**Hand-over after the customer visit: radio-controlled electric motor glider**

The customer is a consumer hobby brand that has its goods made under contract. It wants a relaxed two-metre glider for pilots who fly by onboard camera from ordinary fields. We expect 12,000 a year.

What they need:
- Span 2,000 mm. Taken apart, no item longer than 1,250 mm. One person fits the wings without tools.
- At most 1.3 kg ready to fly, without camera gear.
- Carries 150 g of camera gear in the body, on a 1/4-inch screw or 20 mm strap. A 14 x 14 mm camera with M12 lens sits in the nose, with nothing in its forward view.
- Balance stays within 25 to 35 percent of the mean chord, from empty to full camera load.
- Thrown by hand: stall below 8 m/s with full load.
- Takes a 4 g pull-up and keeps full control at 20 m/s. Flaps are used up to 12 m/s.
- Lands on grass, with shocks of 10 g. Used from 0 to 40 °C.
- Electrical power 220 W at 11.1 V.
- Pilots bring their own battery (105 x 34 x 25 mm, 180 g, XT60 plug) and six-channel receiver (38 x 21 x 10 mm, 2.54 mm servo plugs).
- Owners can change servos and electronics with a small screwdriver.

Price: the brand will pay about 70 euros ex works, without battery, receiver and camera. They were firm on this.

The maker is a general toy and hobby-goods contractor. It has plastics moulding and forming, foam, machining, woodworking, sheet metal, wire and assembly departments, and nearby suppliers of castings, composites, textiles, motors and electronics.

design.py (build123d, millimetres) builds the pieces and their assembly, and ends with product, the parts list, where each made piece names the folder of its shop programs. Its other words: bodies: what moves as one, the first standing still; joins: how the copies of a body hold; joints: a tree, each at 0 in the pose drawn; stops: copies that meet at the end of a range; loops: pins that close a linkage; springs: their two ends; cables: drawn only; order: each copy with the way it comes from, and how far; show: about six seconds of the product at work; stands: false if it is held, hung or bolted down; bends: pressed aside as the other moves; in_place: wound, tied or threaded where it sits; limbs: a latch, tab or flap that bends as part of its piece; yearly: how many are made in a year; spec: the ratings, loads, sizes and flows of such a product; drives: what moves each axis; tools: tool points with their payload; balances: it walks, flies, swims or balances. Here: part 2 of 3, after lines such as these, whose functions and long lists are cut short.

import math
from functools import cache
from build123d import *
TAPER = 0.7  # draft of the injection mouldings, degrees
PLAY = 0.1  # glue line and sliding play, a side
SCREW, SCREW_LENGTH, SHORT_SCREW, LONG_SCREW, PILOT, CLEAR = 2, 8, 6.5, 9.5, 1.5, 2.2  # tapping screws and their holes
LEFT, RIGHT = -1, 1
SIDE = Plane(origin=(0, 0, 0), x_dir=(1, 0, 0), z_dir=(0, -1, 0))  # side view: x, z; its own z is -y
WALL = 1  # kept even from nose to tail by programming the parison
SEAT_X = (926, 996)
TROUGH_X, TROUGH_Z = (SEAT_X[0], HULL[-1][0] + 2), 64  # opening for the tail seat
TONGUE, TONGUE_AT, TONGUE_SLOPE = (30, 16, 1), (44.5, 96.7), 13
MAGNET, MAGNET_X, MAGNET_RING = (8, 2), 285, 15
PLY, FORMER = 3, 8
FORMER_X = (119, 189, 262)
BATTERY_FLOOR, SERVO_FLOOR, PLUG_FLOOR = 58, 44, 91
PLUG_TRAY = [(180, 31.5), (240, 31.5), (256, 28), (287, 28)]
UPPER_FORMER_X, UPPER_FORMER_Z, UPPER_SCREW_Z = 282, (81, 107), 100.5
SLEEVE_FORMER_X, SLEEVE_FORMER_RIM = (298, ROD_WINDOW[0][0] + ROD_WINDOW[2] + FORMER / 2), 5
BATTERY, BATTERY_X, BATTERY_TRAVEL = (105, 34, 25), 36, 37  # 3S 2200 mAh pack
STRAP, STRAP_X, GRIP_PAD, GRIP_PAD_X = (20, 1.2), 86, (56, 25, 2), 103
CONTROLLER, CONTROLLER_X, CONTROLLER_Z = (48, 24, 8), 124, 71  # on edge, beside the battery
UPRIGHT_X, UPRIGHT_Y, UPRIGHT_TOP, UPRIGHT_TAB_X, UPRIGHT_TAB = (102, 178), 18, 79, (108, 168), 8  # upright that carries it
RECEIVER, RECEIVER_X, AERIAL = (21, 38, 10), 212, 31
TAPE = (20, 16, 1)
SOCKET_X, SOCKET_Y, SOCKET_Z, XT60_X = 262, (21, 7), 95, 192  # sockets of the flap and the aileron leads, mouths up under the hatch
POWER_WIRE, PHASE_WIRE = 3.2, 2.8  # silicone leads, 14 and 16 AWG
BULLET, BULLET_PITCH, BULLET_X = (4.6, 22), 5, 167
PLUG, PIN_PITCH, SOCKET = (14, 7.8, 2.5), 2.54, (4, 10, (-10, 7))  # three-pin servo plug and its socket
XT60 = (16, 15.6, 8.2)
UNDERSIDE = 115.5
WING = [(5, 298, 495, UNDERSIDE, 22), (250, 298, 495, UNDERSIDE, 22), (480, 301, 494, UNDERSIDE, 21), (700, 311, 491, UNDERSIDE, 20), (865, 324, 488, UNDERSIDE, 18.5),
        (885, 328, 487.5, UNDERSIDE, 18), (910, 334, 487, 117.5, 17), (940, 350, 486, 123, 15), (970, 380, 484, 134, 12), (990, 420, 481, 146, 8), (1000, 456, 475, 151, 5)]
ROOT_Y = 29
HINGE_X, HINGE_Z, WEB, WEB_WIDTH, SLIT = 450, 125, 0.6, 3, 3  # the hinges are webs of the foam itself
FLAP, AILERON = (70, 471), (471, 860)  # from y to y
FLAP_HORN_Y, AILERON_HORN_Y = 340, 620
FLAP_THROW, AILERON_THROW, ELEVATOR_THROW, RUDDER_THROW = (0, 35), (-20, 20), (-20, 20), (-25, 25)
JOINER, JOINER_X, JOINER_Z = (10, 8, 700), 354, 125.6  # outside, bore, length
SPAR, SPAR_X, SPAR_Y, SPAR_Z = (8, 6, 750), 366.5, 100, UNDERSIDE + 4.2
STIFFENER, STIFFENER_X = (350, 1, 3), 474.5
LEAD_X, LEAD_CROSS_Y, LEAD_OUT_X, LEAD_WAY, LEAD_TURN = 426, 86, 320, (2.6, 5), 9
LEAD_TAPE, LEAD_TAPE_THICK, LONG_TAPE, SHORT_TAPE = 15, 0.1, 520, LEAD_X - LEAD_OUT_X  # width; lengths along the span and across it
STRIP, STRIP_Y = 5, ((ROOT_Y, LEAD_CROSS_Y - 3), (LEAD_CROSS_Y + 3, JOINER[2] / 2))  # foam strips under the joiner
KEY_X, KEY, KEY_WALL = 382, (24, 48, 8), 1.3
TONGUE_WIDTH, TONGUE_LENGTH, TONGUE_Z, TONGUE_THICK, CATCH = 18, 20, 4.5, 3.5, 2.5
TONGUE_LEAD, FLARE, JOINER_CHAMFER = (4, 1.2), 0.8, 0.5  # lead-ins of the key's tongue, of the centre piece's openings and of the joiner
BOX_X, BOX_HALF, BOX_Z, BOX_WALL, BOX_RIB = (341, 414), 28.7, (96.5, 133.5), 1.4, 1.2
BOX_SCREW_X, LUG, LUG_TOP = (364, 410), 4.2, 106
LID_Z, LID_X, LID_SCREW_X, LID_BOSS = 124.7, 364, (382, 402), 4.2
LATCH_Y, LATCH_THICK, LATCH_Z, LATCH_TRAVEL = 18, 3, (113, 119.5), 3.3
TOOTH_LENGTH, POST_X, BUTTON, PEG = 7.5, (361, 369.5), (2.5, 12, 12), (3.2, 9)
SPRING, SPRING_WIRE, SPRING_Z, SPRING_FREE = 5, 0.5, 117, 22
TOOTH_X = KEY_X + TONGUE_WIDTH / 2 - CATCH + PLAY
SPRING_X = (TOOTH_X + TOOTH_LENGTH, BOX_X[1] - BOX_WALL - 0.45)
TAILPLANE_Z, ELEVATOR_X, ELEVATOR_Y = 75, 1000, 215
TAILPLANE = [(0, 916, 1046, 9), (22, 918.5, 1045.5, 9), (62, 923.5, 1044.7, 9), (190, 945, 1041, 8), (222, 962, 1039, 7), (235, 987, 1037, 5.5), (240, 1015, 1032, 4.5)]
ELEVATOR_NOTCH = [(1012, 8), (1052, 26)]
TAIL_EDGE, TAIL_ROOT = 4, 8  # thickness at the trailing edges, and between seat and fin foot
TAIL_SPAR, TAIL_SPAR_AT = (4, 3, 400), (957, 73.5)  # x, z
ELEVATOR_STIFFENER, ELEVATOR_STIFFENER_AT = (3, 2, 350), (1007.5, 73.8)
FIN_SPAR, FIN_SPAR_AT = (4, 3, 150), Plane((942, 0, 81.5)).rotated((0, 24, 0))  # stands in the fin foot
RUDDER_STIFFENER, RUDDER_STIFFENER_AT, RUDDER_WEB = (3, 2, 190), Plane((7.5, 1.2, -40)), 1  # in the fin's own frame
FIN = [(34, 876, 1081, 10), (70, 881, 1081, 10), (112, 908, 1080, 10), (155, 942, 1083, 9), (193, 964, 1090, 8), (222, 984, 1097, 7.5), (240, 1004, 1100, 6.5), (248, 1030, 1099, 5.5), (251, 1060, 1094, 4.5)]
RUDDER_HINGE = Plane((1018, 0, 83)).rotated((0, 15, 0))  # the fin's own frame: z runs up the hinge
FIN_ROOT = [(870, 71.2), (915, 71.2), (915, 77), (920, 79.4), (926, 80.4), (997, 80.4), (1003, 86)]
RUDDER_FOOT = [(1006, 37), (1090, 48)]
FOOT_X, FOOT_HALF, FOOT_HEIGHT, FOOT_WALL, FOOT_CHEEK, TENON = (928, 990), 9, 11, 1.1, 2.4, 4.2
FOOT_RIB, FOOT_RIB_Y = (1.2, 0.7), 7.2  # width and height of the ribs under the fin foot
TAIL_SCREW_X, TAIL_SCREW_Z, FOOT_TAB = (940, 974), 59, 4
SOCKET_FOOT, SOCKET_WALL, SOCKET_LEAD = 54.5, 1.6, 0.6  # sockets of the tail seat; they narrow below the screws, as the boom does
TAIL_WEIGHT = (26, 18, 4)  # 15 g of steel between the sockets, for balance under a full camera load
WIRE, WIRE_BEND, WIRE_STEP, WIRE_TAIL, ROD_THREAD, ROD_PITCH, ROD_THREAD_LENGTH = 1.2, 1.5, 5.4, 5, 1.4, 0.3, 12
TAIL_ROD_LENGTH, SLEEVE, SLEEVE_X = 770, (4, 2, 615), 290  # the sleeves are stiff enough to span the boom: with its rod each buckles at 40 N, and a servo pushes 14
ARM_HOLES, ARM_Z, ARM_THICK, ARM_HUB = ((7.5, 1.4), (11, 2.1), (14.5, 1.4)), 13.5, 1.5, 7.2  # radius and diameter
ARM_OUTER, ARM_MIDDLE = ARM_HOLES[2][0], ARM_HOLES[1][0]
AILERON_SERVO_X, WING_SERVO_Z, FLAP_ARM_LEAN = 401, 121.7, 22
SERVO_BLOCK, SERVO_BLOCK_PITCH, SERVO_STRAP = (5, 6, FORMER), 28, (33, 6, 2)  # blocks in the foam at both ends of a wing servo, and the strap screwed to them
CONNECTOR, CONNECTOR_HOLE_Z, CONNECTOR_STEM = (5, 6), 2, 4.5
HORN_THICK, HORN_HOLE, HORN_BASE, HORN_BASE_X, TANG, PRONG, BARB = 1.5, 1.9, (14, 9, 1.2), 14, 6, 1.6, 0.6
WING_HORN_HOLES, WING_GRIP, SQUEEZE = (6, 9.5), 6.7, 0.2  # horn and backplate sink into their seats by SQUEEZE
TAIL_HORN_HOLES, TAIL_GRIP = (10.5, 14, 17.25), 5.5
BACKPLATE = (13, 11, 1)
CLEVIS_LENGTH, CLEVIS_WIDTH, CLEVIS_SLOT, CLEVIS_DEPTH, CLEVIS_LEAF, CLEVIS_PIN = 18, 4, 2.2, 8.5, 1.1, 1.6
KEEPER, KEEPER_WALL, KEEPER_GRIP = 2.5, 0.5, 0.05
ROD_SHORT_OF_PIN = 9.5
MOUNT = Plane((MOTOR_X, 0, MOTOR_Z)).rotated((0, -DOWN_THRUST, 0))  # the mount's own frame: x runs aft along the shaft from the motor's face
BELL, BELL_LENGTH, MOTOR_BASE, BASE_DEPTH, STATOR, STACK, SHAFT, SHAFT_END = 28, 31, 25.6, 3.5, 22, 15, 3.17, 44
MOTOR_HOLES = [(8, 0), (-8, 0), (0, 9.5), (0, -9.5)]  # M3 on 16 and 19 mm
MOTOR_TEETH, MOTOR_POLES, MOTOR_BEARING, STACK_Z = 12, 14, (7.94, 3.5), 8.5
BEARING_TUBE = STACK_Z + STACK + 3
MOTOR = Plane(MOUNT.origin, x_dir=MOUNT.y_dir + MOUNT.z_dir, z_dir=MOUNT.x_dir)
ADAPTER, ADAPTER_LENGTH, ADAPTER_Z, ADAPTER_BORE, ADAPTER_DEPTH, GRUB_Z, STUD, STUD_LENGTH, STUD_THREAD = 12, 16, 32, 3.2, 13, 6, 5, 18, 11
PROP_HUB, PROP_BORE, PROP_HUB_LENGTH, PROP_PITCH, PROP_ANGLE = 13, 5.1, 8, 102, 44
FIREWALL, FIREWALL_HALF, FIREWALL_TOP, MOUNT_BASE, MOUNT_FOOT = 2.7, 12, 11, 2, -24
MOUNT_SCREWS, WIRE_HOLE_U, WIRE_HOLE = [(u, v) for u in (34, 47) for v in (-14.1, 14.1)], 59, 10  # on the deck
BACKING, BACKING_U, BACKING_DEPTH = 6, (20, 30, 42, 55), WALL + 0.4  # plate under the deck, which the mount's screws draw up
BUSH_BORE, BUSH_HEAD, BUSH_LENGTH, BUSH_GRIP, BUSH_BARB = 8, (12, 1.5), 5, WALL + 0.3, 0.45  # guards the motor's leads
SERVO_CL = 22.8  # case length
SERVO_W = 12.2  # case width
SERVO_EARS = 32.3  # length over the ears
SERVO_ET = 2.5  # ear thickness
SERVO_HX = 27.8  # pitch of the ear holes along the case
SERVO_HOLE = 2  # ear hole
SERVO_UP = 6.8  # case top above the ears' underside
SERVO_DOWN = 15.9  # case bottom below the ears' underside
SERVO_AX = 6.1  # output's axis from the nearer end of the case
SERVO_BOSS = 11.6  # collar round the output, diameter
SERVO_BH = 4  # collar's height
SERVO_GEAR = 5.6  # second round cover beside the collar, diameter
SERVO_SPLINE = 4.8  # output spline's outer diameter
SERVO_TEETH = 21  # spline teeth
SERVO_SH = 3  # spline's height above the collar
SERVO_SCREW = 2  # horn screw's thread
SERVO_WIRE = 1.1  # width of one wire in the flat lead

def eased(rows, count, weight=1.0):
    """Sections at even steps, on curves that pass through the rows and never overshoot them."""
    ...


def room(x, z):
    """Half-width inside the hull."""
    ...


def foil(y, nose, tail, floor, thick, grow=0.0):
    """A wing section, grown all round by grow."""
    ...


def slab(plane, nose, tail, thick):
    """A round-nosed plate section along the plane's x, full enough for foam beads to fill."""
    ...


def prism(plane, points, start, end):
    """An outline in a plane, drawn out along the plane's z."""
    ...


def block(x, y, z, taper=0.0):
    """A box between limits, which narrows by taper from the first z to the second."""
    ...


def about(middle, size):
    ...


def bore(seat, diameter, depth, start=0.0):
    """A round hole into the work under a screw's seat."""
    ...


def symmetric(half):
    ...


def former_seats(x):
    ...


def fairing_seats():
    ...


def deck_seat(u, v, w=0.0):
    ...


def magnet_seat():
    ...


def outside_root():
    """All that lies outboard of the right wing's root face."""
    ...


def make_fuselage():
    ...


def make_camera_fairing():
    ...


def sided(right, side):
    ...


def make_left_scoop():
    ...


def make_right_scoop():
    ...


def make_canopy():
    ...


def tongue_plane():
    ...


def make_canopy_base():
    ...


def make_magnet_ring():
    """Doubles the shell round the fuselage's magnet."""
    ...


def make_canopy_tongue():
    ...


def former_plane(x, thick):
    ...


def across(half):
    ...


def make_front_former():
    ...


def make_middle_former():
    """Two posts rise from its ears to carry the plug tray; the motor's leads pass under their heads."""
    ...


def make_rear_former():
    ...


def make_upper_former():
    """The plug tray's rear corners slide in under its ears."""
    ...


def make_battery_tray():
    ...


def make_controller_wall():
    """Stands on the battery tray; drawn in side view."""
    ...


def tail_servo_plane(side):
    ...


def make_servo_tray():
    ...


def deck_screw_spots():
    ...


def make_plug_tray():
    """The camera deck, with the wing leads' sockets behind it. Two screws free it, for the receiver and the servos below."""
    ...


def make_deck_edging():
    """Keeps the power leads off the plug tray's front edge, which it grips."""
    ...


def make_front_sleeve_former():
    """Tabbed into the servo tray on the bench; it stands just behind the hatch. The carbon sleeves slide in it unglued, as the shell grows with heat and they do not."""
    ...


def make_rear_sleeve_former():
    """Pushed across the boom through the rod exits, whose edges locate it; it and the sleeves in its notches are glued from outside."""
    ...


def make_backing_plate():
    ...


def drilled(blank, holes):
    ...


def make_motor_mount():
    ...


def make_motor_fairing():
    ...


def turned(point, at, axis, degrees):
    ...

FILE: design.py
class Linkage:
    """A servo, its arm, the rod and the horn of one control surface. The planes place the pieces."""

    def __init__(self, name, servo, arm_way, reach, hinge, hinge_axis, horn, hole, grip, throw):
        self.name, self.servo, self.hinge, self.hinge_axis, self.horn, self.throw = name, servo, Vector(hinge), Vector(hinge_axis), horn, throw
        self.arm = Plane(servo.origin, x_dir=arm_way, z_dir=servo.z_dir)
        self.eye = self.arm.from_local_coords((reach, 0, ARM_Z + ARM_THICK / 2))
        self.start = self.arm.from_local_coords((reach, 0, ARM_Z + (ARM_THICK + CONNECTOR_HOLE_Z if reach == ARM_MIDDLE else (ARM_THICK + WIRE_STEP) / 2)))
        self.pin = horn.from_local_coords((0, 0, -hole))
        self.way = (self.pin - self.start).normalized()
        self.clevis = Plane(self.pin, x_dir=self.way, z_dir=horn.y_dir - self.way * horn.y_dir.dot(self.way))
        self.backplate = Plane(horn.from_local_coords((HORN_BASE_X, 0, grip)), x_dir=horn.x_dir, z_dir=horn.z_dir)

    def servo_angle(self, degrees):
        """Where the servo stands when the surface is turned so far."""
        pin, length = turned(self.pin, self.hinge, self.hinge_axis, degrees), (self.pin - self.start).length
        miss = lambda a: (turned(self.start, self.servo.origin, self.servo.z_dir, a) - pin).length - length
        low, high = -60.0, 60.0
        for _ in range(30):
            middle = (low + high) / 2
            low, high = (middle, high) if miss(middle) * miss(low) > 0 else (low, middle)
        return math.trunc(low * 10) / 10


WING_PIN_Z = UNDERSIDE - WING_HORN_HOLES[-1]
WING_ROD = math.hypot(HINGE_X - AILERON_SERVO_X, WING_SERVO_Z - ARM_OUTER - WING_PIN_Z)  # from Z-bend to clevis pin


def wing_linkage(name, y, facing, lean, throw):
    """facing: the way along y that the servo's output points."""
    arm_way = Vector(math.sin(math.radians(lean)), 0, -math.cos(math.radians(lean)))
    x = HINGE_X - math.sqrt(WING_ROD ** 2 - (WING_SERVO_Z + ARM_OUTER * arm_way.Z - WING_PIN_Z) ** 2) - ARM_OUTER * arm_way.X
    servo = Plane((x, y - facing * (ARM_Z + (ARM_THICK + WIRE_STEP) / 2), WING_SERVO_Z), x_dir=(1, 0, 0), z_dir=(0, facing, 0))
    return Linkage(name, servo, arm_way, ARM_OUTER, (HINGE_X, y, HINGE_Z), (0, 1, 0), Plane((HINGE_X, y, UNDERSIDE)), WING_HORN_HOLES[-1], WING_GRIP, throw)


def wing_linkages(side):
    """Both flap servos face right, so that one Y-lead lowers both flaps; the aileron servos face outward and so work opposed."""
    hand = "left" if side == LEFT else "right"
    return [wing_linkage(f"{hand} flap", side * FLAP_HORN_Y, RIGHT, FLAP_ARM_LEAN, FLAP_THROW), wing_linkage(f"{hand} aileron", side * AILERON_HORN_Y, side, 0, AILERON_THROW)]


def on_rudder_hinge(z):
    return RUDDER_HINGE.origin + RUDDER_HINGE.z_dir * ((z - RUDDER_HINGE.origin.Z) / RUDDER_HINGE.z_dir.Z)


@cache
def tail_linkage(side):
    """The left servo works the elevator, the right one the rudder."""
    horn_y, pin_z = TAIL_GRIP / 2 + TAIL_HORN_HOLES[1], TAILPLANE_Z - TAIL_GRIP / 2 - TAIL_HORN_HOLES[2]
    servo = tail_servo_plane(side), (0, -side, 0), ARM_MIDDLE
    if side == LEFT:
        return Linkage("elevator", *servo, (ELEVATOR_X, -horn_y, TAILPLANE_Z), (0, 1, 0), Plane((ELEVATOR_X, -horn_y, TAILPLANE_Z - TAIL_GRIP / 2)), TAIL_HORN_HOLES[2], TAIL_GRIP, ELEVATOR_THROW)
    horn = Plane(on_rudder_hinge(pin_z) + Vector(0, TAIL_GRIP / 2, 0), x_dir=(1, 0, 0), z_dir=(0, -1, 0))
    return Linkage("rudder", *servo, on_rudder_hinge(150), RUDDER_HINGE.z_dir, horn, TAIL_HORN_HOLES[1], TAIL_GRIP, RUDDER_THROW)


def on_rod(side, x):
    link = tail_linkage(side)
    return link.start + link.way * ((x - link.start.X) / link.way.X)


def horn_seats(horn, grip):
    """What the foam lacks under a horn: its seat, the slot for its tang, the backplate's seat."""
    return [horn.location * seat for seat in (block(about(HORN_BASE_X, HORN_BASE[0] + 1), about(0, HORN_BASE[1] + 1), (-5, -SQUEEZE)),
                                              block(about(HORN_BASE_X, TANG + 0.2), about(0, HORN_THICK + 0.2), (-1, grip + 1)),
                                              block(about(HORN_BASE_X, BACKPLATE[0] + 1), about(0, BACKPLATE[1] + 1), (grip + SQUEEZE, grip + 8)))]


def hinge_groove(plane, way, opening, span, web=WEB):
    """A V groove that ends at the hinge's web. The plane's z runs along the hinge, its y across the foam."""
    spread = WEB_WIDTH / 2 + 20 * math.tan(math.radians(opening / 2))
    return prism(plane, [(-WEB_WIDTH / 2, way * web / 2), (WEB_WIDTH / 2, way * web / 2), (spread, way * (20 + web / 2)), (-spread, way * (20 + web / 2))], *span)


def channel(plane, size, depth=15):
    """A round-bottomed bed for a tube that starts at the plane and runs along its z; it is open toward the plane's y."""
    radius, span = size[0] / 2 + PLAY, (-0.5, size[2] + 0.5)
    return plane.location * (Solid.make_cylinder(radius, span[1] - span[0], Plane((0, 0, span[0]), x_dir=(0, 1, 0))) + block(about(0, 2 * radius), (0, depth), span))


def spanwise(x, z, size, y=0.0):
    """The start of a tube whose middle lies at y; the plane's y points down."""
    return Plane((x, y - size[2] / 2, z), x_dir=(1, 0, 0), z_dir=(0, 1, 0))


# ---- Wing
@cache
def wing_sections():
    return eased(WING, 44, 2)


@cache
def wing_body(side):
    right = Solid.make_loft([foil(*row) for row in wing_sections()]) & outside_root()
    return sided(right.solid(), side)


def servo_pocket(link):
    """Rooms for a lying servo's case, ears, arm and lead, as x and y limits in the wing."""
    middle, arm = SERVO_AX - SERVO_CL / 2, (SERVO_UP - 1, ARM_Z + 5)
    rooms = [(about(middle, SERVO_CL + 2 * PLAY), (-SERVO_DOWN - PLAY, SERVO_UP + PLAY)), (about(middle, SERVO_EARS + 1), (-0.3, SERVO_ET + 0.3)), ((-11, 11), arm),
             ((0, LEAD_X - link.servo.origin.X), about(4 - SERVO_DOWN, 5))]
    return [([link.servo.origin.X + v for v in x], sorted(link.servo.origin.Y + link.servo.z_dir.Y * v for v in y)) for x, y in rooms]


def strap_spots(link):
    """Where the strap under a wing servo meets its two blocks, level with the case."""
    servo = link.servo.origin
    return [Vector(servo.X + x, servo.Y - link.servo.z_dir.Y * (SERVO_BLOCK[1] / 2 + PLAY), WING_SERVO_Z - SERVO_W / 2) for x in about(SERVO_AX - SERVO_CL / 2, SERVO_BLOCK_PITCH)]


def lead_exit(link, reach=0.0):
    return link.servo.from_local_coords((SERVO_AX + reach, 0, 4 - SERVO_DOWN))


def lead_groove(side):
    """From the servos to the root, with a round pocket at each turn."""
    flap, aileron = ((LEAD_X, lead_exit(link).Y) for link in wing_linkages(side))
    turns = [aileron, flap, (LEAD_X, side * LEAD_CROSS_Y), (LEAD_OUT_X, side * LEAD_CROSS_Y)]
    with BuildPart() as groove:
        with BuildSketch(Plane.XY.offset(UNDERSIDE + LEAD_WAY[1])):
            for start, end in zip(turns, [*turns[1:], (LEAD_OUT_X, 0)]):
                SlotCenterPoint((Vector(start) + Vector(end)) / 2, end, LEAD_WAY[0])
            with Locations(*turns):
                Circle(LEAD_TURN / 2)
        extrude(amount=-2 * LEAD_WAY[1])
    return groove.part


def spar_seat(side):
    return spanwise(SPAR_X, SPAR_Z, SPAR, side * (SPAR_Y + SPAR[2] / 2))


def wing_slits(side):
    return [block((HINGE_X - WEB_WIDTH / 2 - 0.3, 520), about(side * y, SLIT), (100, 145)) for y in (*FLAP, AILERON[1])]


def stiffener_y(side, surface):
    return side * sum(surface) / 2


def wing_groove(side, way):
    """The hinges' groove in the underside (-1) or the top (1)."""
    hinge = Plane((HINGE_X, 0, HINGE_Z), x_dir=(1, 0, 0), z_dir=(0, -1, 0))
    return hinge_groove(hinge, way, (FLAP_THROW if way < 0 else AILERON_THROW)[1] + 5, (-side * FLAP[0], -side * AILERON[1]))


def wing_beds(side):
    """Beds in the underside for joiner, spar, key, leads, servos and stiffeners."""
    low = UNDERSIDE - 5
    return [channel(spanwise(JOINER_X, JOINER_Z, JOINER), JOINER), channel(spar_seat(side), SPAR), lead_groove(side),
            block(about(KEY_X, KEY[0] + 2 * PLAY), (0, side * (ROOT_Y + KEY[1] + PLAY)), (low, UNDERSIDE + KEY[2] + PLAY)),
            *(block(x, y, (low, WING_SERVO_Z + SERVO_W / 2 + PLAY / 2)) for link in wing_linkages(side) for x, y in servo_pocket(link)),
            *(block(about(p.X, SERVO_BLOCK[0] + 2 * PLAY), about(p.Y, SERVO_BLOCK[1] + 2 * PLAY), (low, p.Z + SERVO_BLOCK[2])) for link in wing_linkages(side) for p in strap_spots(link)),
            *(block(about(STIFFENER_X, STIFFENER[1] + PLAY), about(stiffener_y(side, s), STIFFENER[0] + 1), (low, UNDERSIDE + STIFFENER[2])) for s in (FLAP, AILERON))]


def wing_horn_seats(side):
    return [seat for link in wing_linkages(side) for seat in horn_seats(link.horn, WING_GRIP)[1:]]


def wing(side):
    with BuildPart() as panel:
        add(wing_body(side))
        add(wing_slits(side), mode=Mode.SUBTRACT)
        add([wing_groove(side, way) for way in (-1, 1)], mode=Mode.SUBTRACT)
        add(wing_horn_seats(side), mode=Mode.SUBTRACT)
        add(wing_beds(side), mode=Mode.SUBTRACT)
    return panel.part


def make_left_wing():
    return wing(LEFT)


def make_right_wing():
    return wing(RIGHT)


def strip(span):
    with BuildPart() as piece:
        with BuildSketch():
            Rectangle(JOINER[0] + PLAY, span[1] - span[0])
        extrude(amount=STRIP)
    return piece.part


def make_root_strip():
    return strip(STRIP_Y[0])


def make_joiner_strip():
    return strip(STRIP_Y[1])


def make_wing_joiner():
    with BuildPart() as joiner:
        add(tube(*JOINER))
        chamfer(joiner.edges().filter_by(GeomType.CIRCLE).group_by(SortBy.RADIUS)[-1], JOINER_CHAMFER)
    return joiner.part


def key_pockets():
    half = KEY[0] / 2 - KEY_WALL
    return [block((way * BOX_RIB / 2, way * half), (KEY_WALL + 1, KEY[1] - KEY_WALL), (KEY[2] + 0.01, KEY_WALL), 1) for way in (-1, 1)]


def make_root_key():
    """Lies flush under the wing; its barbed tongue points to -y. Notched on both edges, it serves either side."""
    half, notch = TONGUE_WIDTH / 2, about(LATCH_Y - ROOT_Y, LATCH_THICK + 0.4)
    edge = [(half - CATCH - 0.7, -TONGUE_LENGTH), (half, notch[0] - 1), (half, notch[0]), (half - CATCH, notch[0]), (half - CATCH, notch[1]), (half, notch[1]), (half, 1)]
    middle, (run, rise) = TONGUE_Z + TONGUE_THICK / 2, TONGUE_LEAD
    with BuildPart() as key:
        for end in (0, KEY[2]):
            add(block(about(0, KEY[0]), (0, KEY[1]), (middle, end), 1))
        with BuildSketch(Plane.XY.offset(middle)):
            Polygon(*across(edge), align=None)
        extrude(amount=TONGUE_THICK / 2, both=True, taper=1)
        for way in (-1, 1):  # lead-in above and below
            face = middle + way * TONGUE_THICK / 2
            add(prism(Plane.YZ, [(2 * run - TONGUE_LENGTH, face + way * rise), (-run - TONGUE_LENGTH, face - 2 * way * rise), (-run - TONGUE_LENGTH, face + way * rise)], -half, half), mode=Mode.SUBTRACT)
        add(key_pockets(), mode=Mode.SUBTRACT)
    return key.part


def box_wall(z):
    """How far the centre piece's walls have leant in at a height."""
    return (z - BOX_Z[0]) * math.tan(math.radians(TAPER))


def box_side_holes(side):
    """What a side slide of the centre piece's mould forms. The mouths for joiner and key are flared."""
    across_wall = lambda x, z, y=45: Plane((x, side * y, z), x_dir=(1, 0, 0), z_dir=(0, side, 0))
    key_z, radius = UNDERSIDE + TONGUE_Z + TONGUE_THICK / 2, JOINER[0] / 2 + PLAY
    throat, slot = BOX_HALF - box_wall(key_z) - FLARE, (TONGUE_WIDTH + 0.3, TONGUE_THICK + 0.3)
    steps = ((25, 0), (throat, 0), (throat + 1.5, 1.5), (45, 1.5))  # y, and how much wider a side
    with BuildPart() as pin:
        with BuildSketch(Plane((JOINER_X, 0, JOINER_Z), x_dir=(0, side, 0), z_dir=(side, 0, 0))):
            Polygon((steps[0][0], 0), (steps[-1][0], 0), *((y, radius + more) for y, more in reversed(steps)), align=None)
        revolve(axis=Axis((JOINER_X, 0, JOINER_Z), (0, 1, 0)))
    blade = Solid.make_loft([Wire.make_rect(slot[0] + 2 * more, slot[1] + 2 * more, across_wall(KEY_X, key_z, y)) for y, more in steps], ruled=True)
    return [pin.part, blade, *(bore(across_wall(x, UPPER_SCREW_Z), PILOT, 20) for x in BOX_SCREW_X)]


def box_boss_cores():
    return [Solid.make_cone(1.3, 1.05, LID_Z - SHORT_SCREW - 1 - BOX_Z[0], Plane((x, 0, BOX_Z[0]))) for x in LID_SCREW_X]


def make_centre_piece():
    (front, rear), (floor, top) = BOX_X, BOX_Z
    wall, inside = BOX_WALL + box_wall(LID_Z), floor + BOX_WALL
    guides = about(KEY_X, TONGUE_WIDTH + 0.6)
    with BuildPart() as box:
        add(block(BOX_X, (-BOX_HALF, BOX_HALF), BOX_Z, TAPER))
        for x in BOX_SCREW_X:  # lugs reach the shell's side
            add(block(about(x, LUG), about(0, 2 * room(x + LUG / 2, LUG_TOP)), (floor, LUG_TOP), TAPER))
        add(block((front - 5, rear + 5), about(0, 2 * (BOX_HALF - wall + 0.11)), (top + 0.01, LID_Z), TAPER), mode=Mode.SUBTRACT)
        for x in ((front + wall, guides[0] - BOX_RIB), guides, (guides[1] + BOX_RIB, rear - wall)):  # three wells between the cross walls
            add(block(x, about(0, 2 * (BOX_HALF - wall - 0.05)), (LID_Z + 0.01, inside), TAPER), mode=Mode.SUBTRACT)
        for x in LID_SCREW_X:
            add(Solid.make_cone(LID_BOSS / 2 + box_wall(LID_Z), LID_BOSS / 2, LID_Z - inside + 0.5, Plane((x, 0, inside - 0.5))))
            add(bore(Plane((x, 0, LID_Z)), PILOT, SHORT_SCREW - 0.5), mode=Mode.SUBTRACT)
        add(box_boss_cores(), mode=Mode.SUBTRACT)
        for side in (LEFT, RIGHT):
            y = side * LATCH_Y
            for k in (-1, 0, 1):  # three ribs cradle the spring's end
                add(block((SPRING_X[1] - 3.5, rear - 1), about(y + k * (SPRING / 2 + 0.8), BOX_RIB + 0.3), (inside - 0.5, SPRING_Z + 2 if k else SPRING_Z - SPRING / 2 - PLAY), TAPER))
            add(block((front - 2, guides[1] + 4), about(y, LATCH_THICK + 0.55), (LID_Z + 1, LATCH_Z[0] - PLAY), TAPER), mode=Mode.SUBTRACT)  # guides of the latch
            add(box_side_holes(side), mode=Mode.SUBTRACT)
    return box.part


def make_latch_lid():
    with BuildPart() as lid:
        with BuildSketch():
            with Locations(((LID_X + BOX_X[1] - 0.5) / 2, 0)):
                RectangleRounded(BOX_X[1] - 0.5 - LID_X, 2 * (BOX_HALF - BOX_WALL - 0.7), 2)
        extrude(amount=BOX_WALL, taper=2)
        with Locations(*[(x, 0, BOX_WALL) for x in LID_SCREW_X]):
            Hole(CLEAR / 2)
    return lid.part


def make_wing_latch():
    """A slider whose tooth stands in the key's notch; pushing its button aft frees the wing. Drawn in side view."""
    low, high = LATCH_Z
    top, rear = LID_Z - 0.2, TOOTH_X + TOOTH_LENGTH
    heel, button = BOX_X[0] + BOX_WALL + 2 * box_wall(LID_Z) - box_wall(low - 3), BOX_X[0] + box_wall(low - 3) - LATCH_TRAVEL
    outline = [(button - 1, low), (heel, low), (heel, low - 3), (heel + 3, low - 3), (heel + 4, low), (rear, low), (rear, top), (TOOTH_X, top), (TOOTH_X, high),
               (POST_X[1], high), (POST_X[1], top), (POST_X[0], top), (POST_X[0], high), (button - 1, high)]
    with BuildPart() as latch:
        with BuildSketch():
            Polygon(*outline, align=None)
        extrude(amount=LATCH_THICK / 2, both=True)
        for end in (-1, 1):
            add(block((button - BUTTON[0], button), about((low + high) / 2, BUTTON[1]), (0, end * BUTTON[2] / 2), TAPER))
        add(Solid.make_cone(PEG[0] / 2 - PLAY, PEG[0] / 2 - 0.4, PEG[1], Plane((rear, SPRING_Z, 0), z_dir=(1, 0, 0))))
    return latch.part


def tube(outside, inside, length):
    with BuildPart() as piece:
        with BuildSketch():
            Circle(outside / 2)
            Circle(inside / 2, mode=Mode.SUBTRACT)
        extrude(amount=length)
    return piece.part


def make_latch_spring():
    return tube(SPRING, SPRING - 2 * SPRING_WIRE, SPRING_X[1] - SPRING_X[0])


# ---- Tail
def socket_half(x):
    """Half-width of the tail seat's sockets, which bear on the shell at the screws and pass the rim above them."""
    return round(min(room(x, TAIL_SCREW_Z), room(x, TROUGH_Z) - 0.06) - 0.04, 2)


def tab_half(x):
    """Half-width of the fin foot's tab at a tail screw."""
    return round(socket_half(x + FOOT_TAB / 2) - SOCKET_WALL - 0.15, 1)


def tailplane_slits():
    return [block((ELEVATOR_X - WEB_WIDTH / 2 - 0.3, 1060), about(side * ELEVATOR_Y, SLIT), (60, 90)) for side in (LEFT, RIGHT)]


def make_tailplane():
    rows = eased(TAILPLANE, 14, 2)
    rows = [(-y, *rest) for y, *rest in rows[:0:-1]] + rows
    hinge, (under, over) = Plane((ELEVATOR_X, 0, TAILPLANE_Z), x_dir=(1, 0, 0), z_dir=(0, -1, 0)), about(TAILPLANE_Z, TAIL_ROOT)
    with BuildPart() as tailplane:
        add(Solid.make_loft([slab(Plane((0, y, TAILPLANE_Z), x_dir=(1, 0, 0), z_dir=(0, -1, 0)), *rest) for y, *rest in rows]))
        add([*(hinge_groove(hinge, way, ELEVATOR_THROW[1] + 5, (-ELEVATOR_Y, ELEVATOR_Y)) for way in (-1, 1)), *tailplane_slits(), prism(Plane.XY, symmetric(ELEVATOR_NOTCH), 60, 90)], mode=Mode.SUBTRACT)
        add([block((SEAT_X[0] - 0.5, SEAT_X[1] + 0.5), (-13, 13), (60, under)), block((FOOT_X[0] - 0.5, FOOT_X[1] + 0.5), about(0, 2 * FOOT_HALF + 1), (over, 90)),
             *(block(about(x, FOOT_TAB + 0.4), about(0, 2 * tab_half(x) + 0.4), (55, 95)) for x in TAIL_SCREW_X),
             *(channel(spanwise(*at, size), size) for at, size in ((TAIL_SPAR_AT, TAIL_SPAR), (ELEVATOR_STIFFENER_AT, ELEVATOR_STIFFENER))),
             *horn_seats(tail_linkage(LEFT).horn, TAIL_GRIP)], mode=Mode.SUBTRACT)
    return tailplane.part


def make_fin():
    """Drawn with the rudder's hinge as its z axis. Its tenon is as thick as the spar, which is glued to both cheeks of the foot."""
    own, shoulder = RUDDER_HINGE.location.inverse(), TAILPLANE_Z + TAIL_ROOT / 2 + FOOT_HEIGHT + 0.3
    ahead = lambda z: (on_rudder_hinge(z).X + 0.6, z)
    root = [*FIN_ROOT, ahead(FIN_ROOT[-1][1]), ahead(RUDDER_FOOT[0][1]), RUDDER_FOOT[1], (RUDDER_FOOT[1][0], 20), (FIN_ROOT[0][0], 20)]
    shoulders = [block((FOOT_X[0] - 0.3, FOOT_X[1] + 0.3), (side * TENON / 2, side * 20), (60, shoulder)) for side in (LEFT, RIGHT)]
    spar_foot = FIN_SPAR_AT.location * block(about(0, FIN_SPAR[0] + 3 * PLAY), (-10, 10), (-5, FOOT_HEIGHT))
    with BuildPart() as fin:
        add(own * Solid.make_loft([slab(Plane.XY.offset(z), *rest) for z, *rest in eased(FIN, 20, 2)]))
        add([own * cut for cut in (prism(SIDE, root, -20, 20), *shoulders, spar_foot, *horn_seats(tail_linkage(RIGHT).horn, TAIL_GRIP))], mode=Mode.SUBTRACT)
        add([own * channel(FIN_SPAR_AT, FIN_SPAR), channel(RUDDER_STIFFENER_AT, RUDDER_STIFFENER)], mode=Mode.SUBTRACT)
        add([hinge_groove(Plane.XY, way, RUDDER_THROW[1] + 5, (-70, 200), RUDDER_WEB) for way in (-1, 1)], mode=Mode.SUBTRACT)
    return fin.part


def tail_screw_holes(diameter, wall=0.0):
    """From each side into the fin's tabs, or through the sockets' walls round them."""
    return [(Plane((x, side * (tab_half(x) + wall + 0.3), TAIL_SCREW_Z), z_dir=(0, side, 0)), diameter, wall + 1.5 if wall else tab_half(x) + 0.6) for x in TAIL_SCREW_X for side in (LEFT, RIGHT)]


def moulded_fin_foot():
    """A shoe on the fin's root; its two tabs pass through the tailplane into the tail seat, and two ribs sink into the foam and press it on the seat."""
    sole = TAILPLANE_Z + TAIL_ROOT / 2
    floor = FIN_ROOT[-2][1] - PLAY
    with BuildPart() as foot:
        with BuildSketch(Plane.XY.offset(sole)):
            with Locations((sum(FOOT_X) / 2, 0)):
                RectangleRounded(FOOT_X[1] - FOOT_X[0], 2 * FOOT_HALF, 4)
        extrude(amount=floor - sole, taper=2)
        for side in (LEFT, RIGHT):
            add(block((FOOT_X[0] + 0.3, FOOT_X[1] - 0.3), (side * (TENON / 2 + 0.02), side * (TENON / 2 + FOOT_CHEEK)), (floor, sole + FOOT_HEIGHT), TAPER))
            add(block(TAIL_SCREW_X, about(side * FOOT_RIB_Y, FOOT_RIB[0]), (sole, sole - FOOT_RIB[1]), TAPER))
        for x in TAIL_SCREW_X:
            add(block(about(x, FOOT_TAB + 0.2), about(0, 2 * tab_half(x) + 0.2), (sole, SOCKET_FOOT + 1), TAPER))
    return foot.part


def make_fin_foot():
    return drilled(moulded_fin_foot(), tail_screw_holes(PILOT))


def seat_outline(less=0.0):
    ends = [(SEAT_X[0] + PLAY + less, SEAT_X[0] + 2), (SEAT_X[1] - PLAY - less, SEAT_X[1] - 2)]
    return symmetric([(x, round(room(at, TROUGH_Z) + WALL, 1) - less) for x, at in ends])[::-1]


def moulded_tail_seat():
    top = TAILPLANE_Z - TAIL_ROOT / 2
    lean = lambda z: (z - TAIL_SCREW_Z) * math.tan(math.radians(TAPER))
    with BuildPart() as seat:
        with BuildSketch(Plane.XY.offset(top)):
            Polygon(*seat_outline(), align=None)
        extrude(amount=TROUGH_Z - top, taper=TAPER)
        with BuildSketch(Plane.XY.offset(TROUGH_Z)):
            Polygon(*seat_outline(FOOT_WALL), align=None)
        extrude(amount=top - TROUGH_Z - FOOT_WALL, taper=TAPER, mode=Mode.SUBTRACT)
        for x in TAIL_SCREW_X:  # sockets for the fin's tabs
            ends = about(x, FOOT_TAB + 2 * FOOT_WALL + 0.3)
            for z, more in ((top - 0.5, lean(top - 0.5)), (TAIL_SCREW_Z, 0), (SOCKET_FOOT, -SOCKET_LEAD)):
                with BuildSketch(Plane.XY.offset(z)):
                    Polygon(*symmetric([(at + way * lean(z), socket_half(at) + more) for at, way in zip(ends, (-1, 1))])[::-1], align=None)
            loft(ruled=True)
            add(seat_socket(x), mode=Mode.SUBTRACT)
    return seat.part


def make_tail_seat():
    return drilled(moulded_tail_seat(), tail_screw_holes(CLEAR, SOCKET_WALL))


def make_tail_weight():
    """Glued under the tail seat's top, between its sockets."""
    return make_pad(TAIL_WEIGHT)


def seat_socket(x, grow=0.0):
    return block(about(x, FOOT_TAB + 0.3 + 2 * grow), about(0, 2 * (tab_half(x) + grow) + 0.3), (TAILPLANE_Z - TAIL_ROOT / 2 + 1, SOCKET_FOOT - (0 if grow else 1)), TAPER)


# ---- Linkage pieces
def horn(holes, grip):
    """The holes lie under the hinge line, at x = 0; two barbed prongs pass through the foam, to +z, and spring out behind the backplate."""
    tip, nose, (front, rear), catch = holes[-1] + 2.4, 2.4, about(HORN_BASE_X, HORN_BASE[0]), grip + BACKPLATE[2]
    inner, outer = TANG / 2 - PRONG, TANG / 2
    prong = [(inner, -0.5), (outer, -0.5), (outer, catch), (outer + BARB, catch), (outer + BARB, catch + 0.4), (outer - 0.4, catch + 2.2), (inner, catch + 2.2)]
    with BuildPart() as piece:
        with BuildSketch(SIDE) as blade:
            Polygon((front + 1, -0.5), (-nose, 1.2 - holes[0]), (-nose, -tip), (nose, -tip), (rear - 1, -HORN_BASE[2] - 1), (rear - 1, -0.5), align=None)
            fillet(blade.vertices().group_by(Axis.Y)[0], 1.8)
            with Locations(*[(0, -z) for z in holes]):
                Circle(HORN_HOLE / 2, mode=Mode.SUBTRACT)
            for way in (-1, 1):
                Polygon(*[(HORN_BASE_X + way * x, z) for x, z in prong][::way], align=None)
        extrude(amount=HORN_THICK / 2, both=True)
        for side in (LEFT, RIGHT):
            add(SIDE.location * block((front, rear), (-HORN_BASE[2] - 0.05, 0), (0, side * HORN_BASE[1] / 2), TAPER))
    return piece.part


def make_wing_horn():
    return horn(WING_HORN_HOLES, WING_GRIP)


def make_tail_horn():
    return horn(TAIL_HORN_HOLES, TAIL_GRIP)


def make_backplate():
    """The tongues of an H-shaped slot guide the horn's prongs, whose barbs catch on the slot's ends."""
    with BuildPart() as plate:
        with BuildSketch():
            RectangleRounded(*BACKPLATE[:2], 1.5)
            Rectangle(TANG, HORN_THICK + 0.05, mode=Mode.SUBTRACT)
            with GridLocations(TANG - 0.8, 1, 2, 1):
                Rectangle(1.1, BACKPLATE[1] - 2.6, mode=Mode.SUBTRACT)
        extrude(amount=BACKPLATE[2])
    return plate.part


def make_servo_block():
    """Glued into the foam beside a wing servo; takes one screw of its strap."""
    with BuildPart() as piece:
        with BuildSketch():
            Rectangle(*SERVO_BLOCK[:2])
            Circle(PILOT / 2, mode=Mode.SUBTRACT)
        extrude(amount=SERVO_BLOCK[2])
    return piece.part


def make_servo_strap():
    """Holds a wing servo up in its pocket; two screws free it."""
    with BuildPart() as strap:
        with BuildSketch():
            Rectangle(*SERVO_STRAP[:2])
            with GridLocations(SERVO_BLOCK_PITCH, 1, 2, 1):
                Circle(CLEAR / 2, mode=Mode.SUBTRACT)
        extrude(amount=-SERVO_STRAP[2])
    return strap.part


def make_wing_pushrod():
    """The Z-bend's middle lies on z at the origin; the threaded end points to +x."""
    end = WING_ROD - ROD_SHORT_OF_PIN
    with BuildPart() as rod:
        with BuildLine(Plane.XZ) as path:
            FilletPolyline((-WIRE_TAIL, -WIRE_STEP / 2), (0, -WIRE_STEP / 2), (0, WIRE_STEP / 2), (end, WIRE_STEP / 2), radius=WIRE_BEND)
        with BuildSketch(Plane((-WIRE_TAIL, 0, -WIRE_STEP / 2), z_dir=(1, 0, 0))):
            Circle(WIRE / 2)
        sweep()
        add(bore(Plane((end, 0, WIRE_STEP / 2), z_dir=(1, 0, 0)), ROD_THREAD, ROD_THREAD_LENGTH))
    return rod.part


def make_tail_pushrod():
    """The threaded end is at the origin."""
    with BuildPart() as rod:
        add(bore(Plane.XY, WIRE, TAIL_ROD_LENGTH))
        add(bore(Plane.XY, ROD_THREAD, ROD_THREAD_LENGTH))
    return rod.part


# ---- Bought: snap clevis
def make_clevis():
    """The pin, along z, is moulded on one leaf and snaps into the other; the rod screws in from -x. It opens by hand, and is turned on the rod to trim."""
    with BuildPart() as clevis:
        with BuildSketch() as side_view:
            with Locations((CLEVIS_WIDTH / 2 + 0.3, 0)):
                Rectangle(CLEVIS_DEPTH + CLEVIS_WIDTH / 2 + 2.3, CLEVIS_WIDTH, align=(Align.MAX, Align.CENTER))
            fillet(side_view.vertices().group_by(Axis.X)[-1], CLEVIS_WIDTH / 2 - 0.2)
        extrude(amount=CLEVIS_SLOT / 2 + CLEVIS_LEAF, both=True)
        add(bore(Plane((-CLEVIS_DEPTH, 0, 0), z_dir=(1, 0, 0)), CLEVIS_WIDTH - 0.2, CLEVIS_LENGTH - CLEVIS_DEPTH))
        add([block((-CLEVIS_DEPTH, 5), (-5, 5), about(0, CLEVIS_SLOT)), bore(Plane((-CLEVIS_DEPTH, 0, 0), z_dir=(1, 0, 0)), ROD_THREAD, CLEVIS_LENGTH)], mode=Mode.SUBTRACT)
        add(bore(Plane.XY.offset(CLEVIS_SLOT), CLEVIS_PIN + 2 * PLAY, CLEVIS_SLOT), mode=Mode.SUBTRACT)
        Cylinder(CLEVIS_PIN / 2, CLEVIS_SLOT + 2 * CLEVIS_LEAF)
    return clevis.part


def make_clevis_keeper():
    """A ring of silicone tube, stretched over both leaves; it is pushed back to open them."""
    leaves = (CLEVIS_WIDTH, CLEVIS_SLOT + 2 * CLEVIS_LEAF)
    with BuildPart() as keeper:
        with BuildSketch(Plane.YZ.offset(-CLEVIS_DEPTH)):
            RectangleRounded(*(size + 2 * KEEPER_WALL for size in leaves), KEEPER_WALL)
            Rectangle(*(size - KEEPER_GRIP for size in leaves), mode=Mode.SUBTRACT)
        extrude(amount=KEEPER)
    return keeper.part


# ---- Bought: 9 g servo
def make_servo_case():
    mid = SERVO_AX - SERVO_CL / 2
    with BuildPart() as case:
        with Locations((mid, 0, (SERVO_UP - SERVO_DOWN) / 2)):
            Box(SERVO_CL, SERVO_W, SERVO_UP + SERVO_DOWN)
        fillet(case.edges().filter_by(Axis.Z), SERVO_W * 0.05)
        for z in (SERVO_UP - 0.28 * (SERVO_UP + SERVO_DOWN) * 0.5, 0.25 * SERVO_UP - 0.75 * SERVO_DOWN):  # seams between lid, middle and floor
            with BuildSketch(Plane.XY.offset(z)):
                with Locations((mid, 0)):
                    Rectangle(SERVO_CL + 1, SERVO_W + 1)
                    Rectangle(SERVO_CL - 0.5, SERVO_W - 0.5, mode=Mode.SUBTRACT)
            extrude(amount=0.25, mode=Mode.SUBTRACT)
        with BuildSketch():
            with Locations((mid, 0)):
                RectangleRounded(SERVO_EARS, SERVO_W, SERVO_W * 0.08)
                with Locations((-SERVO_HX / 2, 0), (SERVO_HX / 2, 0)):
                    Circle(SERVO_HOLE / 2, mode=Mode.SUBTRACT)
        extrude(amount=SERVO_ET)
        with Locations((0, 0, SERVO_UP + SERVO_BH / 2)):
            Cylinder(SERVO_BOSS / 2, SERVO_BH)
        with Locations((-SERVO_BOSS / 2 - SERVO_GEAR * 0.15, 0, SERVO_UP + SERVO_BH / 2)):
            Cylinder(SERVO_GEAR / 2, SERVO_BH)
        with Locations((0, 0, SERVO_UP + SERVO_BH)):
            Hole(SERVO_SPLINE / 2 + 0.2, 2)
        with Locations((SERVO_AX, 0, 4 - SERVO_DOWN)):
            Box(3, 3 * SERVO_WIRE + 0.6, SERVO_WIRE + 0.6, mode=Mode.SUBTRACT)  # where the lead comes out
    return case.part


def make_servo_output():
    low, top = SERVO_UP + SERVO_BH - 2, SERVO_UP + SERVO_BH + SERVO_SH
    with BuildPart() as output:
        with Locations((0, 0, (low + top) / 2)):
            Cylinder(SERVO_SPLINE / 2, top - low)
        with Locations((0, 0, top - SERVO_SH / 2 + 0.2)):
            with PolarLocations(SERVO_SPLINE / 2, SERVO_TEETH):
                Box(0.1 * SERVO_SPLINE, 1.3 * SERVO_SPLINE / SERVO_TEETH, SERVO_SH - 0.4, mode=Mode.SUBTRACT)  # between the teeth
        with Locations((0, 0, top)):
            Hole(SERVO_SCREW / 2, SERVO_SH + 1)
    return output.part


def make_servo_arm():
    low, top = SERVO_UP + SERVO_BH + 0.5, ARM_Z + ARM_THICK
    with BuildPart() as arm:
        with BuildSketch(Plane.XY.offset(ARM_Z)):
            Polygon(*symmetric([(0, ARM_HUB / 2 - 0.6), (ARM_OUTER, 1.8)])[::-1], align=None)
            with Locations((ARM_OUTER, 0)):
                Circle(1.8)
            for radius, diameter in ARM_HOLES:
                with Locations((radius, 0)):
                    Circle(diameter / 2, mode=Mode.SUBTRACT)
        extrude(amount=ARM_THICK)
        add(bore(Plane.XY.offset(top), ARM_HUB, top - low))
        add([bore(Plane.XY.offset(SERVO_UP + SERVO_BH + SERVO_SH), SERVO_SPLINE, 5), bore(Plane.XY.offset(top), CLEAR, 5)], mode=Mode.SUBTRACT)  # 21-tooth spline
    return arm.part


def make_rod_connector():
    """Swivels in the servo's arm on an M2 stem; a set screw clamps the rod, which runs along x."""
    with BuildPart() as connector:
        add([bore(Plane.XY.offset(CONNECTOR[1]), *CONNECTOR), bore(Plane.XY, 2, CONNECTOR_STEM)])
        add([bore(Plane.XY.offset(CONNECTOR[1]), 3, CONNECTOR[1] - CONNECTOR_HOLE_Z), bore(Plane((5, 0, CONNECTOR_HOLE_Z), z_dir=(1, 0, 0)), WIRE + 0.08, 10)], mode=Mode.SUBTRACT)
    return connector.part

# ---- Bought: motor, with its shaft along z from the mounting face
def make_motor_base():
    with BuildPart() as base:
        with BuildSketch():
            Circle(MOTOR_BASE / 2)
            with PolarLocations(MOTOR_BASE / 2, 4, 45):
                Circle(4.3, mode=Mode.SUBTRACT)
            with Locations(*MOTOR_HOLES):
                Circle(1.5, mode=Mode.SUBTRACT)
        extrude(amount=BASE_DEPTH)
        add(bore(Plane.XY.offset(BEARING_TUBE), 10, BEARING_TUBE))
        add([bore(Plane.XY.offset(BEARING_TUBE), 6.5, BEARING_TUBE), *(bore(Plane.XY.offset(z), *MOTOR_BEARING) for z in (MOTOR_BEARING[1], BEARING_TUBE))], mode=Mode.SUBTRACT)
    return base.part


def make_motor_stator():
    with BuildPart() as stator:
        with BuildSketch(Plane.XY.offset(STACK_Z)):
            Circle(STATOR / 2)
            Circle(STATOR / 2 - 0.8, mode=Mode.SUBTRACT)
            with PolarLocations(STATOR / 2, MOTOR_TEETH, 180 / MOTOR_TEETH):
                Rectangle(3, 1.2, mode=Mode.SUBTRACT)
            with PolarLocations(8.2, MOTOR_TEETH):
                Rectangle(4.6, 1.6)
            Circle(6.4)
            Circle(5, mode=Mode.SUBTRACT)
        extrude(amount=STACK)
    return stator.part


def make_motor_coil():
    with BuildPart() as coil:
        with BuildSketch(Plane.YZ.offset(6.7)):
            with Locations((0, STACK_Z + STACK / 2)):
                RectangleRounded(3.2, STACK + 4, 1.4)
                Rectangle(1.6, STACK, mode=Mode.SUBTRACT)
        extrude(amount=3.2)
    return coil.part


def make_motor_magnet():
    with BuildPart() as magnet:
        add(block((STATOR / 2 + 0.4, BELL / 2 - 1.15), (-2, 2), (STACK_Z, STACK_Z + STACK)))
    return magnet.part


def make_motor_bell():
    with BuildPart() as bell:
        with BuildSketch(Plane.XZ):
            Polygon((0, -2), (SHAFT / 2, -2), (SHAFT / 2, BEARING_TUBE + 0.5), (4, BEARING_TUBE + 0.5), (4, BELL_LENGTH - 2), (BELL / 2 - 3, BELL_LENGTH - 2), (BELL / 2 - 1, BELL_LENGTH - 4),
                    (BELL / 2 - 1, BASE_DEPTH + 1), (BELL / 2, BASE_DEPTH + 1), (BELL / 2, BELL_LENGTH - 3), (BELL / 2 - 3, BELL_LENGTH), (SHAFT / 2, BELL_LENGTH), (SHAFT / 2, SHAFT_END), (0, SHAFT_END), align=None)
        revolve(axis=Axis.Z)
        with Locations((0, 0, BELL_LENGTH - 1)), PolarLocations(7.8, 5):
            Cylinder(2.6, 4, mode=Mode.SUBTRACT)  # cooling windows
        add(bore(Plane.XY.offset(-0.1), 5.8, 0.6))  # circlip
        add(block((SHAFT / 2 - 0.3, SHAFT), (-2, 2), about(ADAPTER_Z + GRUB_Z, 6)), mode=Mode.SUBTRACT)  # flat for the set screw
    return bell.part


def make_motor_bearing():
    return tube(MOTOR_BEARING[0], SHAFT + 0.04, MOTOR_BEARING[1])


# ---- Bought: electrics
def rounded_box(size, radius):
    with BuildPart() as box:
        Box(*size, align=(Align.CENTER, Align.CENTER, Align.MIN))
        fillet(box.edges().filter_by(Axis.X), radius)
    return box.part


def make_battery():
    return rounded_box(BATTERY, 2)


def make_battery_strap():
    high = BATTERY[2] + GRIP_PAD[2] + PLY
    with BuildPart() as strap:
        with BuildSketch(Plane.YZ):
            with Locations((0, high / 2 - PLY)):
                RectangleRounded(BATTERY[1] + 2 * STRAP[1], high + 2 * STRAP[1], STRAP[1] + 0.1)
                Rectangle(BATTERY[1], high, mode=Mode.SUBTRACT)
        extrude(amount=STRAP[0] / 2, both=True)
    return strap.part


def make_controller():
    with BuildPart() as controller:
        add(rounded_box(CONTROLLER, 2.5))
        with Locations((5 - CONTROLLER[0] / 2, 0, CONTROLLER[2] - 1)):
            Cylinder(4, CONTROLLER[1] - 6, rotation=(90, 0, 0))  # input capacitor under the sleeve
    return controller.part


def receiver_port(channel):
    return Vector((channel - 3.5) * PIN_PITCH, RECEIVER[1] / 2 - 5.5, RECEIVER[2] - 6)


def make_receiver():
    with BuildPart() as receiver:
        add(rounded_box(RECEIVER, 1))
        add(bore(Plane((0, 4 - RECEIVER[1] / 2, RECEIVER[2] + AERIAL)), 1.1, AERIAL + 1))
        add(block(about(0, 6 * PIN_PITCH), about(receiver_port(1).Y, PLUG[1]), (receiver_port(1).Z, RECEIVER[2])), mode=Mode.SUBTRACT)
        with Locations(*[receiver_port(channel) for channel in range(1, 7)]), GridLocations(1, PIN_PITCH, 1, 3):
            Box(0.64, 0.64, 5.5, align=(Align.CENTER, Align.CENTER, Align.MIN))
    return receiver.part


def make_servo_plug():
    """Its three sockets open to -z."""
    with BuildPart() as plug:
        Box(PLUG[2], PLUG[1], PLUG[0], align=(Align.CENTER, Align.CENTER, Align.MIN))
        chamfer(plug.edges().filter_by(Axis.Z).group_by(Axis.X)[-1], 0.6)  # keys it
        with GridLocations(1, PIN_PITCH, 1, 3):
            Box(0.61, 0.61, 12, mode=Mode.SUBTRACT)
    return plug.part


def make_servo_socket():
    """Takes a plug whose mouth is at the origin."""
    with BuildPart() as socket:
        add(block(about(0, SOCKET[0]), about(0, SOCKET[1]), SOCKET[2]))
        add(block(about(0, PLUG[2]), about(0, PLUG[1]), (0, 8)), mode=Mode.SUBTRACT)
        with GridLocations(1, PIN_PITCH, 1, 3):
            Box(0.64, 0.64, 5.5, align=(Align.CENTER, Align.CENTER, Align.MIN))
    return socket.part


def xt60_key(less):
    half, high = XT60[1] / 2 - less, XT60[2] - less
    return [(-half, less), (half - 2, less), (half, less + 2), (half, high - 2), (half - 2, high), (-half, high)]


def make_xt60_plug():
    """On the controller's leads; its mouth, with two pins, faces -x."""
    with BuildPart() as plug:
        add(prism(Plane.YZ, xt60_key(0), 0, XT60[0]))
        add(prism(Plane.YZ, xt60_key(1), 0, XT60[0] / 2), mode=Mode.SUBTRACT)
        add([bore(Plane((XT60[0] / 2, y, XT60[2] / 2), z_dir=(1, 0, 0)), 3.5, 7) for y in about(0, 7.2)])
    return plug.part


def make_xt60_socket():
    """On the battery's leads; its nose points to +x."""
    with BuildPart() as socket:
        add([prism(Plane.YZ, xt60_key(0), -XT60[0] / 2, 0), prism(Plane.YZ, xt60_key(1), 0, XT60[0] / 2 - 0.2)])
        add([bore(Plane((XT60[0] / 2, y, XT60[2] / 2), z_dir=(1, 0, 0)), 3.46, 8) for y in about(0, 7.2)], mode=Mode.SUBTRACT)
    return socket.part


def make_cable_bush():
    """Its head lies on z = 0; the slit body snaps through the hole."""
    bore_radius, body, (head, high) = BUSH_BORE / 2, WIRE_HOLE / 2 - 0.05, BUSH_HEAD
    with BuildPart() as bush:
        with BuildSketch(Plane.XZ):
            Polygon((bore_radius, high), (bore_radius, -BUSH_LENGTH), (body - 0.3, -BUSH_LENGTH), (body + BUSH_BARB, -BUSH_GRIP - 0.5), (body + BUSH_BARB, -BUSH_GRIP), (body, -BUSH_GRIP),
                    (body, 0), (head / 2, 0), (head / 2, high), align=None)
        revolve(axis=Axis.Z)
        with PolarLocations(0, 2, 0, 180):
            Box(head, 1.5, BUSH_LENGTH, align=(Align.CENTER, Align.CENTER, Align.MAX), mode=Mode.SUBTRACT)
    return bush.part


def make_pad(size):
    with BuildPart() as pad:
        Box(*size, align=(Align.CENTER, Align.CENTER, Align.MIN))
    return pad.part


def make_stiffener():
    with BuildPart() as strip:
        Box(STIFFENER[1], STIFFENER[0], STIFFENER[2], align=(Align.CENTER, Align.CENTER, Align.MIN))
    return strip.part


# ---- Bought: standard parts
def pan_screw(diameter, length, head, height, tip):
    with BuildPart() as screw:
        with BuildSketch(Plane.XZ):
            Polygon((0, -length), (tip[0] / 2, -length), (diameter / 2, tip[1] - length), (diameter / 2, 0), (head / 2, 0), (head / 2, 0.55 * height), (0.32 * head, height), (0, height), align=None)
        revolve(axis=Axis.Z)
        with Locations((0, 0, height)), PolarLocations(0, 2, 0, 180):
            Box(0.5 * head, 0.12 * head, height, mode=Mode.SUBTRACT)
    return screw.part


def make_tapping_screw(length):
    return pan_screw(SCREW, length, 3.8, 1.66, (0.4, 1.6))


def make_set_screw(length):
    with BuildPart() as screw:
        add(bore(Plane.XY, 3, length))
        chamfer(screw.edges().group_by(Axis.Z)[0], 0.35)
        with BuildSketch():
            RegularPolygon(0.75, 6, major_radius=False)
        extrude(amount=-0.39 * length, mode=Mode.SUBTRACT)
    return screw.part


def nut(thread, flats, height, collar=0.0):
    with BuildPart() as piece:
        with BuildSketch():
            RegularPolygon(flats / 2, 6, major_radius=False)
        extrude(amount=height)
        if collar:
            add(Solid.make_cone(0.47 * flats, 0.4 * flats, collar, Plane.XY.offset(height)))
        Cylinder(thread / 2, 4 * height, mode=Mode.SUBTRACT)
    return piece.part


def disc(diameter, height, edge):
    with BuildPart() as piece:
        Cylinder(diameter / 2, height, align=(Align.CENTER, Align.CENTER, Align.MIN))
        chamfer(piece.edges().filter_by(GeomType.CIRCLE), edge)
    return piece.part


# ---- Places
LINKS = [*wing_linkages(LEFT), *wing_linkages(RIGHT), tail_linkage(LEFT), tail_linkage(RIGHT)]
WING_LINKS, TAIL_LINKS, SIDES = LINKS[:4], LINKS[4:], (LEFT, RIGHT)
CHANNELS = {"ailerons": 1, "elevator": 2, "throttle": 3, "rudder": 4, "flaps": 6}
RECEIVER_AT = Vector(RECEIVER_X, 0, SERVO_FLOOR + TAPE[2])
UPRIGHT_FACE = UPRIGHT_Y + PLY + TAPE[2]
CONTROLLER_SEAT = Plane((CONTROLLER_X, UPRIGHT_FACE, CONTROLLER_Z), x_dir=(1, 0, 0), z_dir=(0, 1, 0))
XT60_SEAT = Plane((XT60_X, -XT60[0] / 4, PLUG_FLOOR), x_dir=(0, 1, 0))
BULLETS = [Plane((BULLET_X - BULLET[1] / 2, UPRIGHT_FACE + BULLET[0] / 2 - 0.3, CONTROLLER_Z - BULLET_PITCH * k), z_dir=(1, 0, 0)) for k in (-1, 0, 1)]
SOCKETS = [Plane((SOCKET_X, side * y, SOCKET_Z), x_dir=(0, 1, 0)) for side in SIDES for y in SOCKET_Y]
PADS = [Location((RECEIVER_X, 0, SERVO_FLOOR)), *(Location((x, UPRIGHT_Y + PLY, CONTROLLER_Z), (-90, 0, 0)) for x in (CONTROLLER_X, BULLET_X))]
PROP_SEAT = Plane(MOTOR.offset(ADAPTER_Z + ADAPTER_LENGTH).origin, x_dir=MOUNT.z_dir.rotate(Axis((0, 0, 0), MOUNT.x_dir), -PROP_ANGLE), z_dir=MOTOR.z_dir)
GRUB_SEAT = Plane(MOTOR.from_local_coords((SHAFT / 2 - 0.3 + 4, 0, ADAPTER_Z + GRUB_Z)), z_dir=MOTOR.x_dir)
FRAME_SEATS = [seat for x in (*FORMER_X, UPPER_FORMER_X) for seat in former_seats(x)]


def connector_seat(link):
    return Plane(link.start - Vector(0, 0, CONNECTOR_HOLE_Z), x_dir=(link.way.X, link.way.Y, 0))


if __name__ == "__main__":
    screw, short_screw, magnet, pad = make_tapping_screw(SCREW_LENGTH), make_tapping_screw(SHORT_SCREW), disc(*MAGNET, 0.17), make_pad(TAPE)
    long_screw, bullet = make_tapping_screw(LONG_SCREW), tube(BULLET[0], PHASE_WIRE, BULLET[1])
    latch, spring, key, spar, stiffener = make_wing_latch(), make_latch_spring(), make_root_key(), tube(*SPAR), make_stiffener()
    root_strip, joiner_strip = make_root_strip(), make_joiner_strip()
    servo_block, servo_strap = make_servo_block(), make_servo_strap()
    long_tape, short_tape = make_pad((LEAD_TAPE, LONG_TAPE, LEAD_TAPE_THICK)), make_pad((SHORT_TAPE, LEAD_TAPE, LEAD_TAPE_THICK))
    case, output, arm = make_servo_case(), make_servo_output(), make_servo_arm()
    arm_screw = pan_screw(SERVO_SCREW, 4, 4, 1.6, (1.5, 0.24))
    wing_horn, tail_horn, backplate, clevis, keeper = make_wing_horn(), make_tail_horn(), make_backplate(), make_clevis(), make_clevis_keeper()
    wing_rod, tail_rod, sleeve, connector, clamp, small_nut = make_wing_pushrod(), make_tail_pushrod(), tube(*SLEEVE), make_rod_connector(), make_set_screw(3), nut(2, 4, 1.6, 0.6)
    coil, pole, bearing, motor_screw, plug, socket = make_motor_coil(), make_motor_magnet(), make_motor_bearing(), pan_screw(3, 6, 5.6, 2.4, (2.3, 0.36)), make_servo_plug(), make_servo_socket()
    assembly = Compound(children=[
        Location() * make_fuselage(),  # Fuselage-1
        Location() * make_camera_fairing(),  # Camera fairing-1
        Location() * make_left_scoop(),  # Left scoop-1
        Location() * make_right_scoop(),  # Right scoop-1
        Location() * make_canopy(),  # Canopy-1
        Location() * make_canopy_base(),  # Canopy base-1
        tongue_plane().offset(-TONGUE[2]).location * make_canopy_tongue(),  # Canopy tongue-1
        *[magnet_seat().offset(z).location * magnet for z in (-MAGNET[1], 0)],  # Magnet
        magnet_seat().offset(-WALL - 0.25 - PLY).location * make_magnet_ring(),  # Magnet ring-1
        former_plane(FORMER_X[0], FORMER).location * make_front_former(),  # Front former-1
        former_plane(FORMER_X[1], FORMER).location * make_middle_former(),  # Middle former-1
        former_plane(FORMER_X[2], FORMER).location * make_rear_former(),  # Rear former-1
        former_plane(UPPER_FORMER_X, FORMER).location * make_upper_former(),  # Upper former-1
        *[seat.location * screw for seat in FRAME_SEATS],  # Former screw
        Location((0, 0, BATTERY_FLOOR - PLY)) * make_battery_tray(),  # Battery tray-1
        Location((0, 0, SERVO_FLOOR - PLY)) * make_servo_tray(),  # Servo tray-1
        Location((0, 0, PLUG_FLOOR - PLY)) * make_plug_tray(),  # Plug tray-1
        Location((PLUG_TRAY[0][0], 0, PLUG_FLOOR - PLY)) * make_deck_edging(),  # Deck edging-1
        *[Location((x, y, PLUG_FLOOR)) * long_screw for x, y in deck_screw_spots()],  # Tray screw
        Location((0, UPRIGHT_Y + PLY, 0)) * SIDE.location * make_controller_wall(),  # Controller wall-1
        former_plane(SLEEVE_FORMER_X[0], PLY).location * make_front_sleeve_former(),  # Front sleeve former-1
        former_plane(SLEEVE_FORMER_X[1], FORMER).location * make_rear_sleeve_former(),  # Rear sleeve former-1
        deck_seat(0, 0, -BACKING_DEPTH - BACKING).location * make_backing_plate(),  # Backing plate-1
        deck_seat(WIRE_HOLE_U, 0).location * make_cable_bush(),  # Cable bush-1
        MOUNT.location * make_motor_mount(),  # Motor mount-1
        *[deck_seat(u, v, MOUNT_BASE).location * long_screw for u, v in MOUNT_SCREWS],  # Mount screw
        Location() * make_motor_fairing(),  # Motor fairing-1
        *[seat.location * short_screw for seat in fairing_seats()],  # Fairing screw
        MOTOR.location * make_motor_base(),  # Motor base-1
        MOTOR.location * make_motor_stator(),  # Motor stator-1
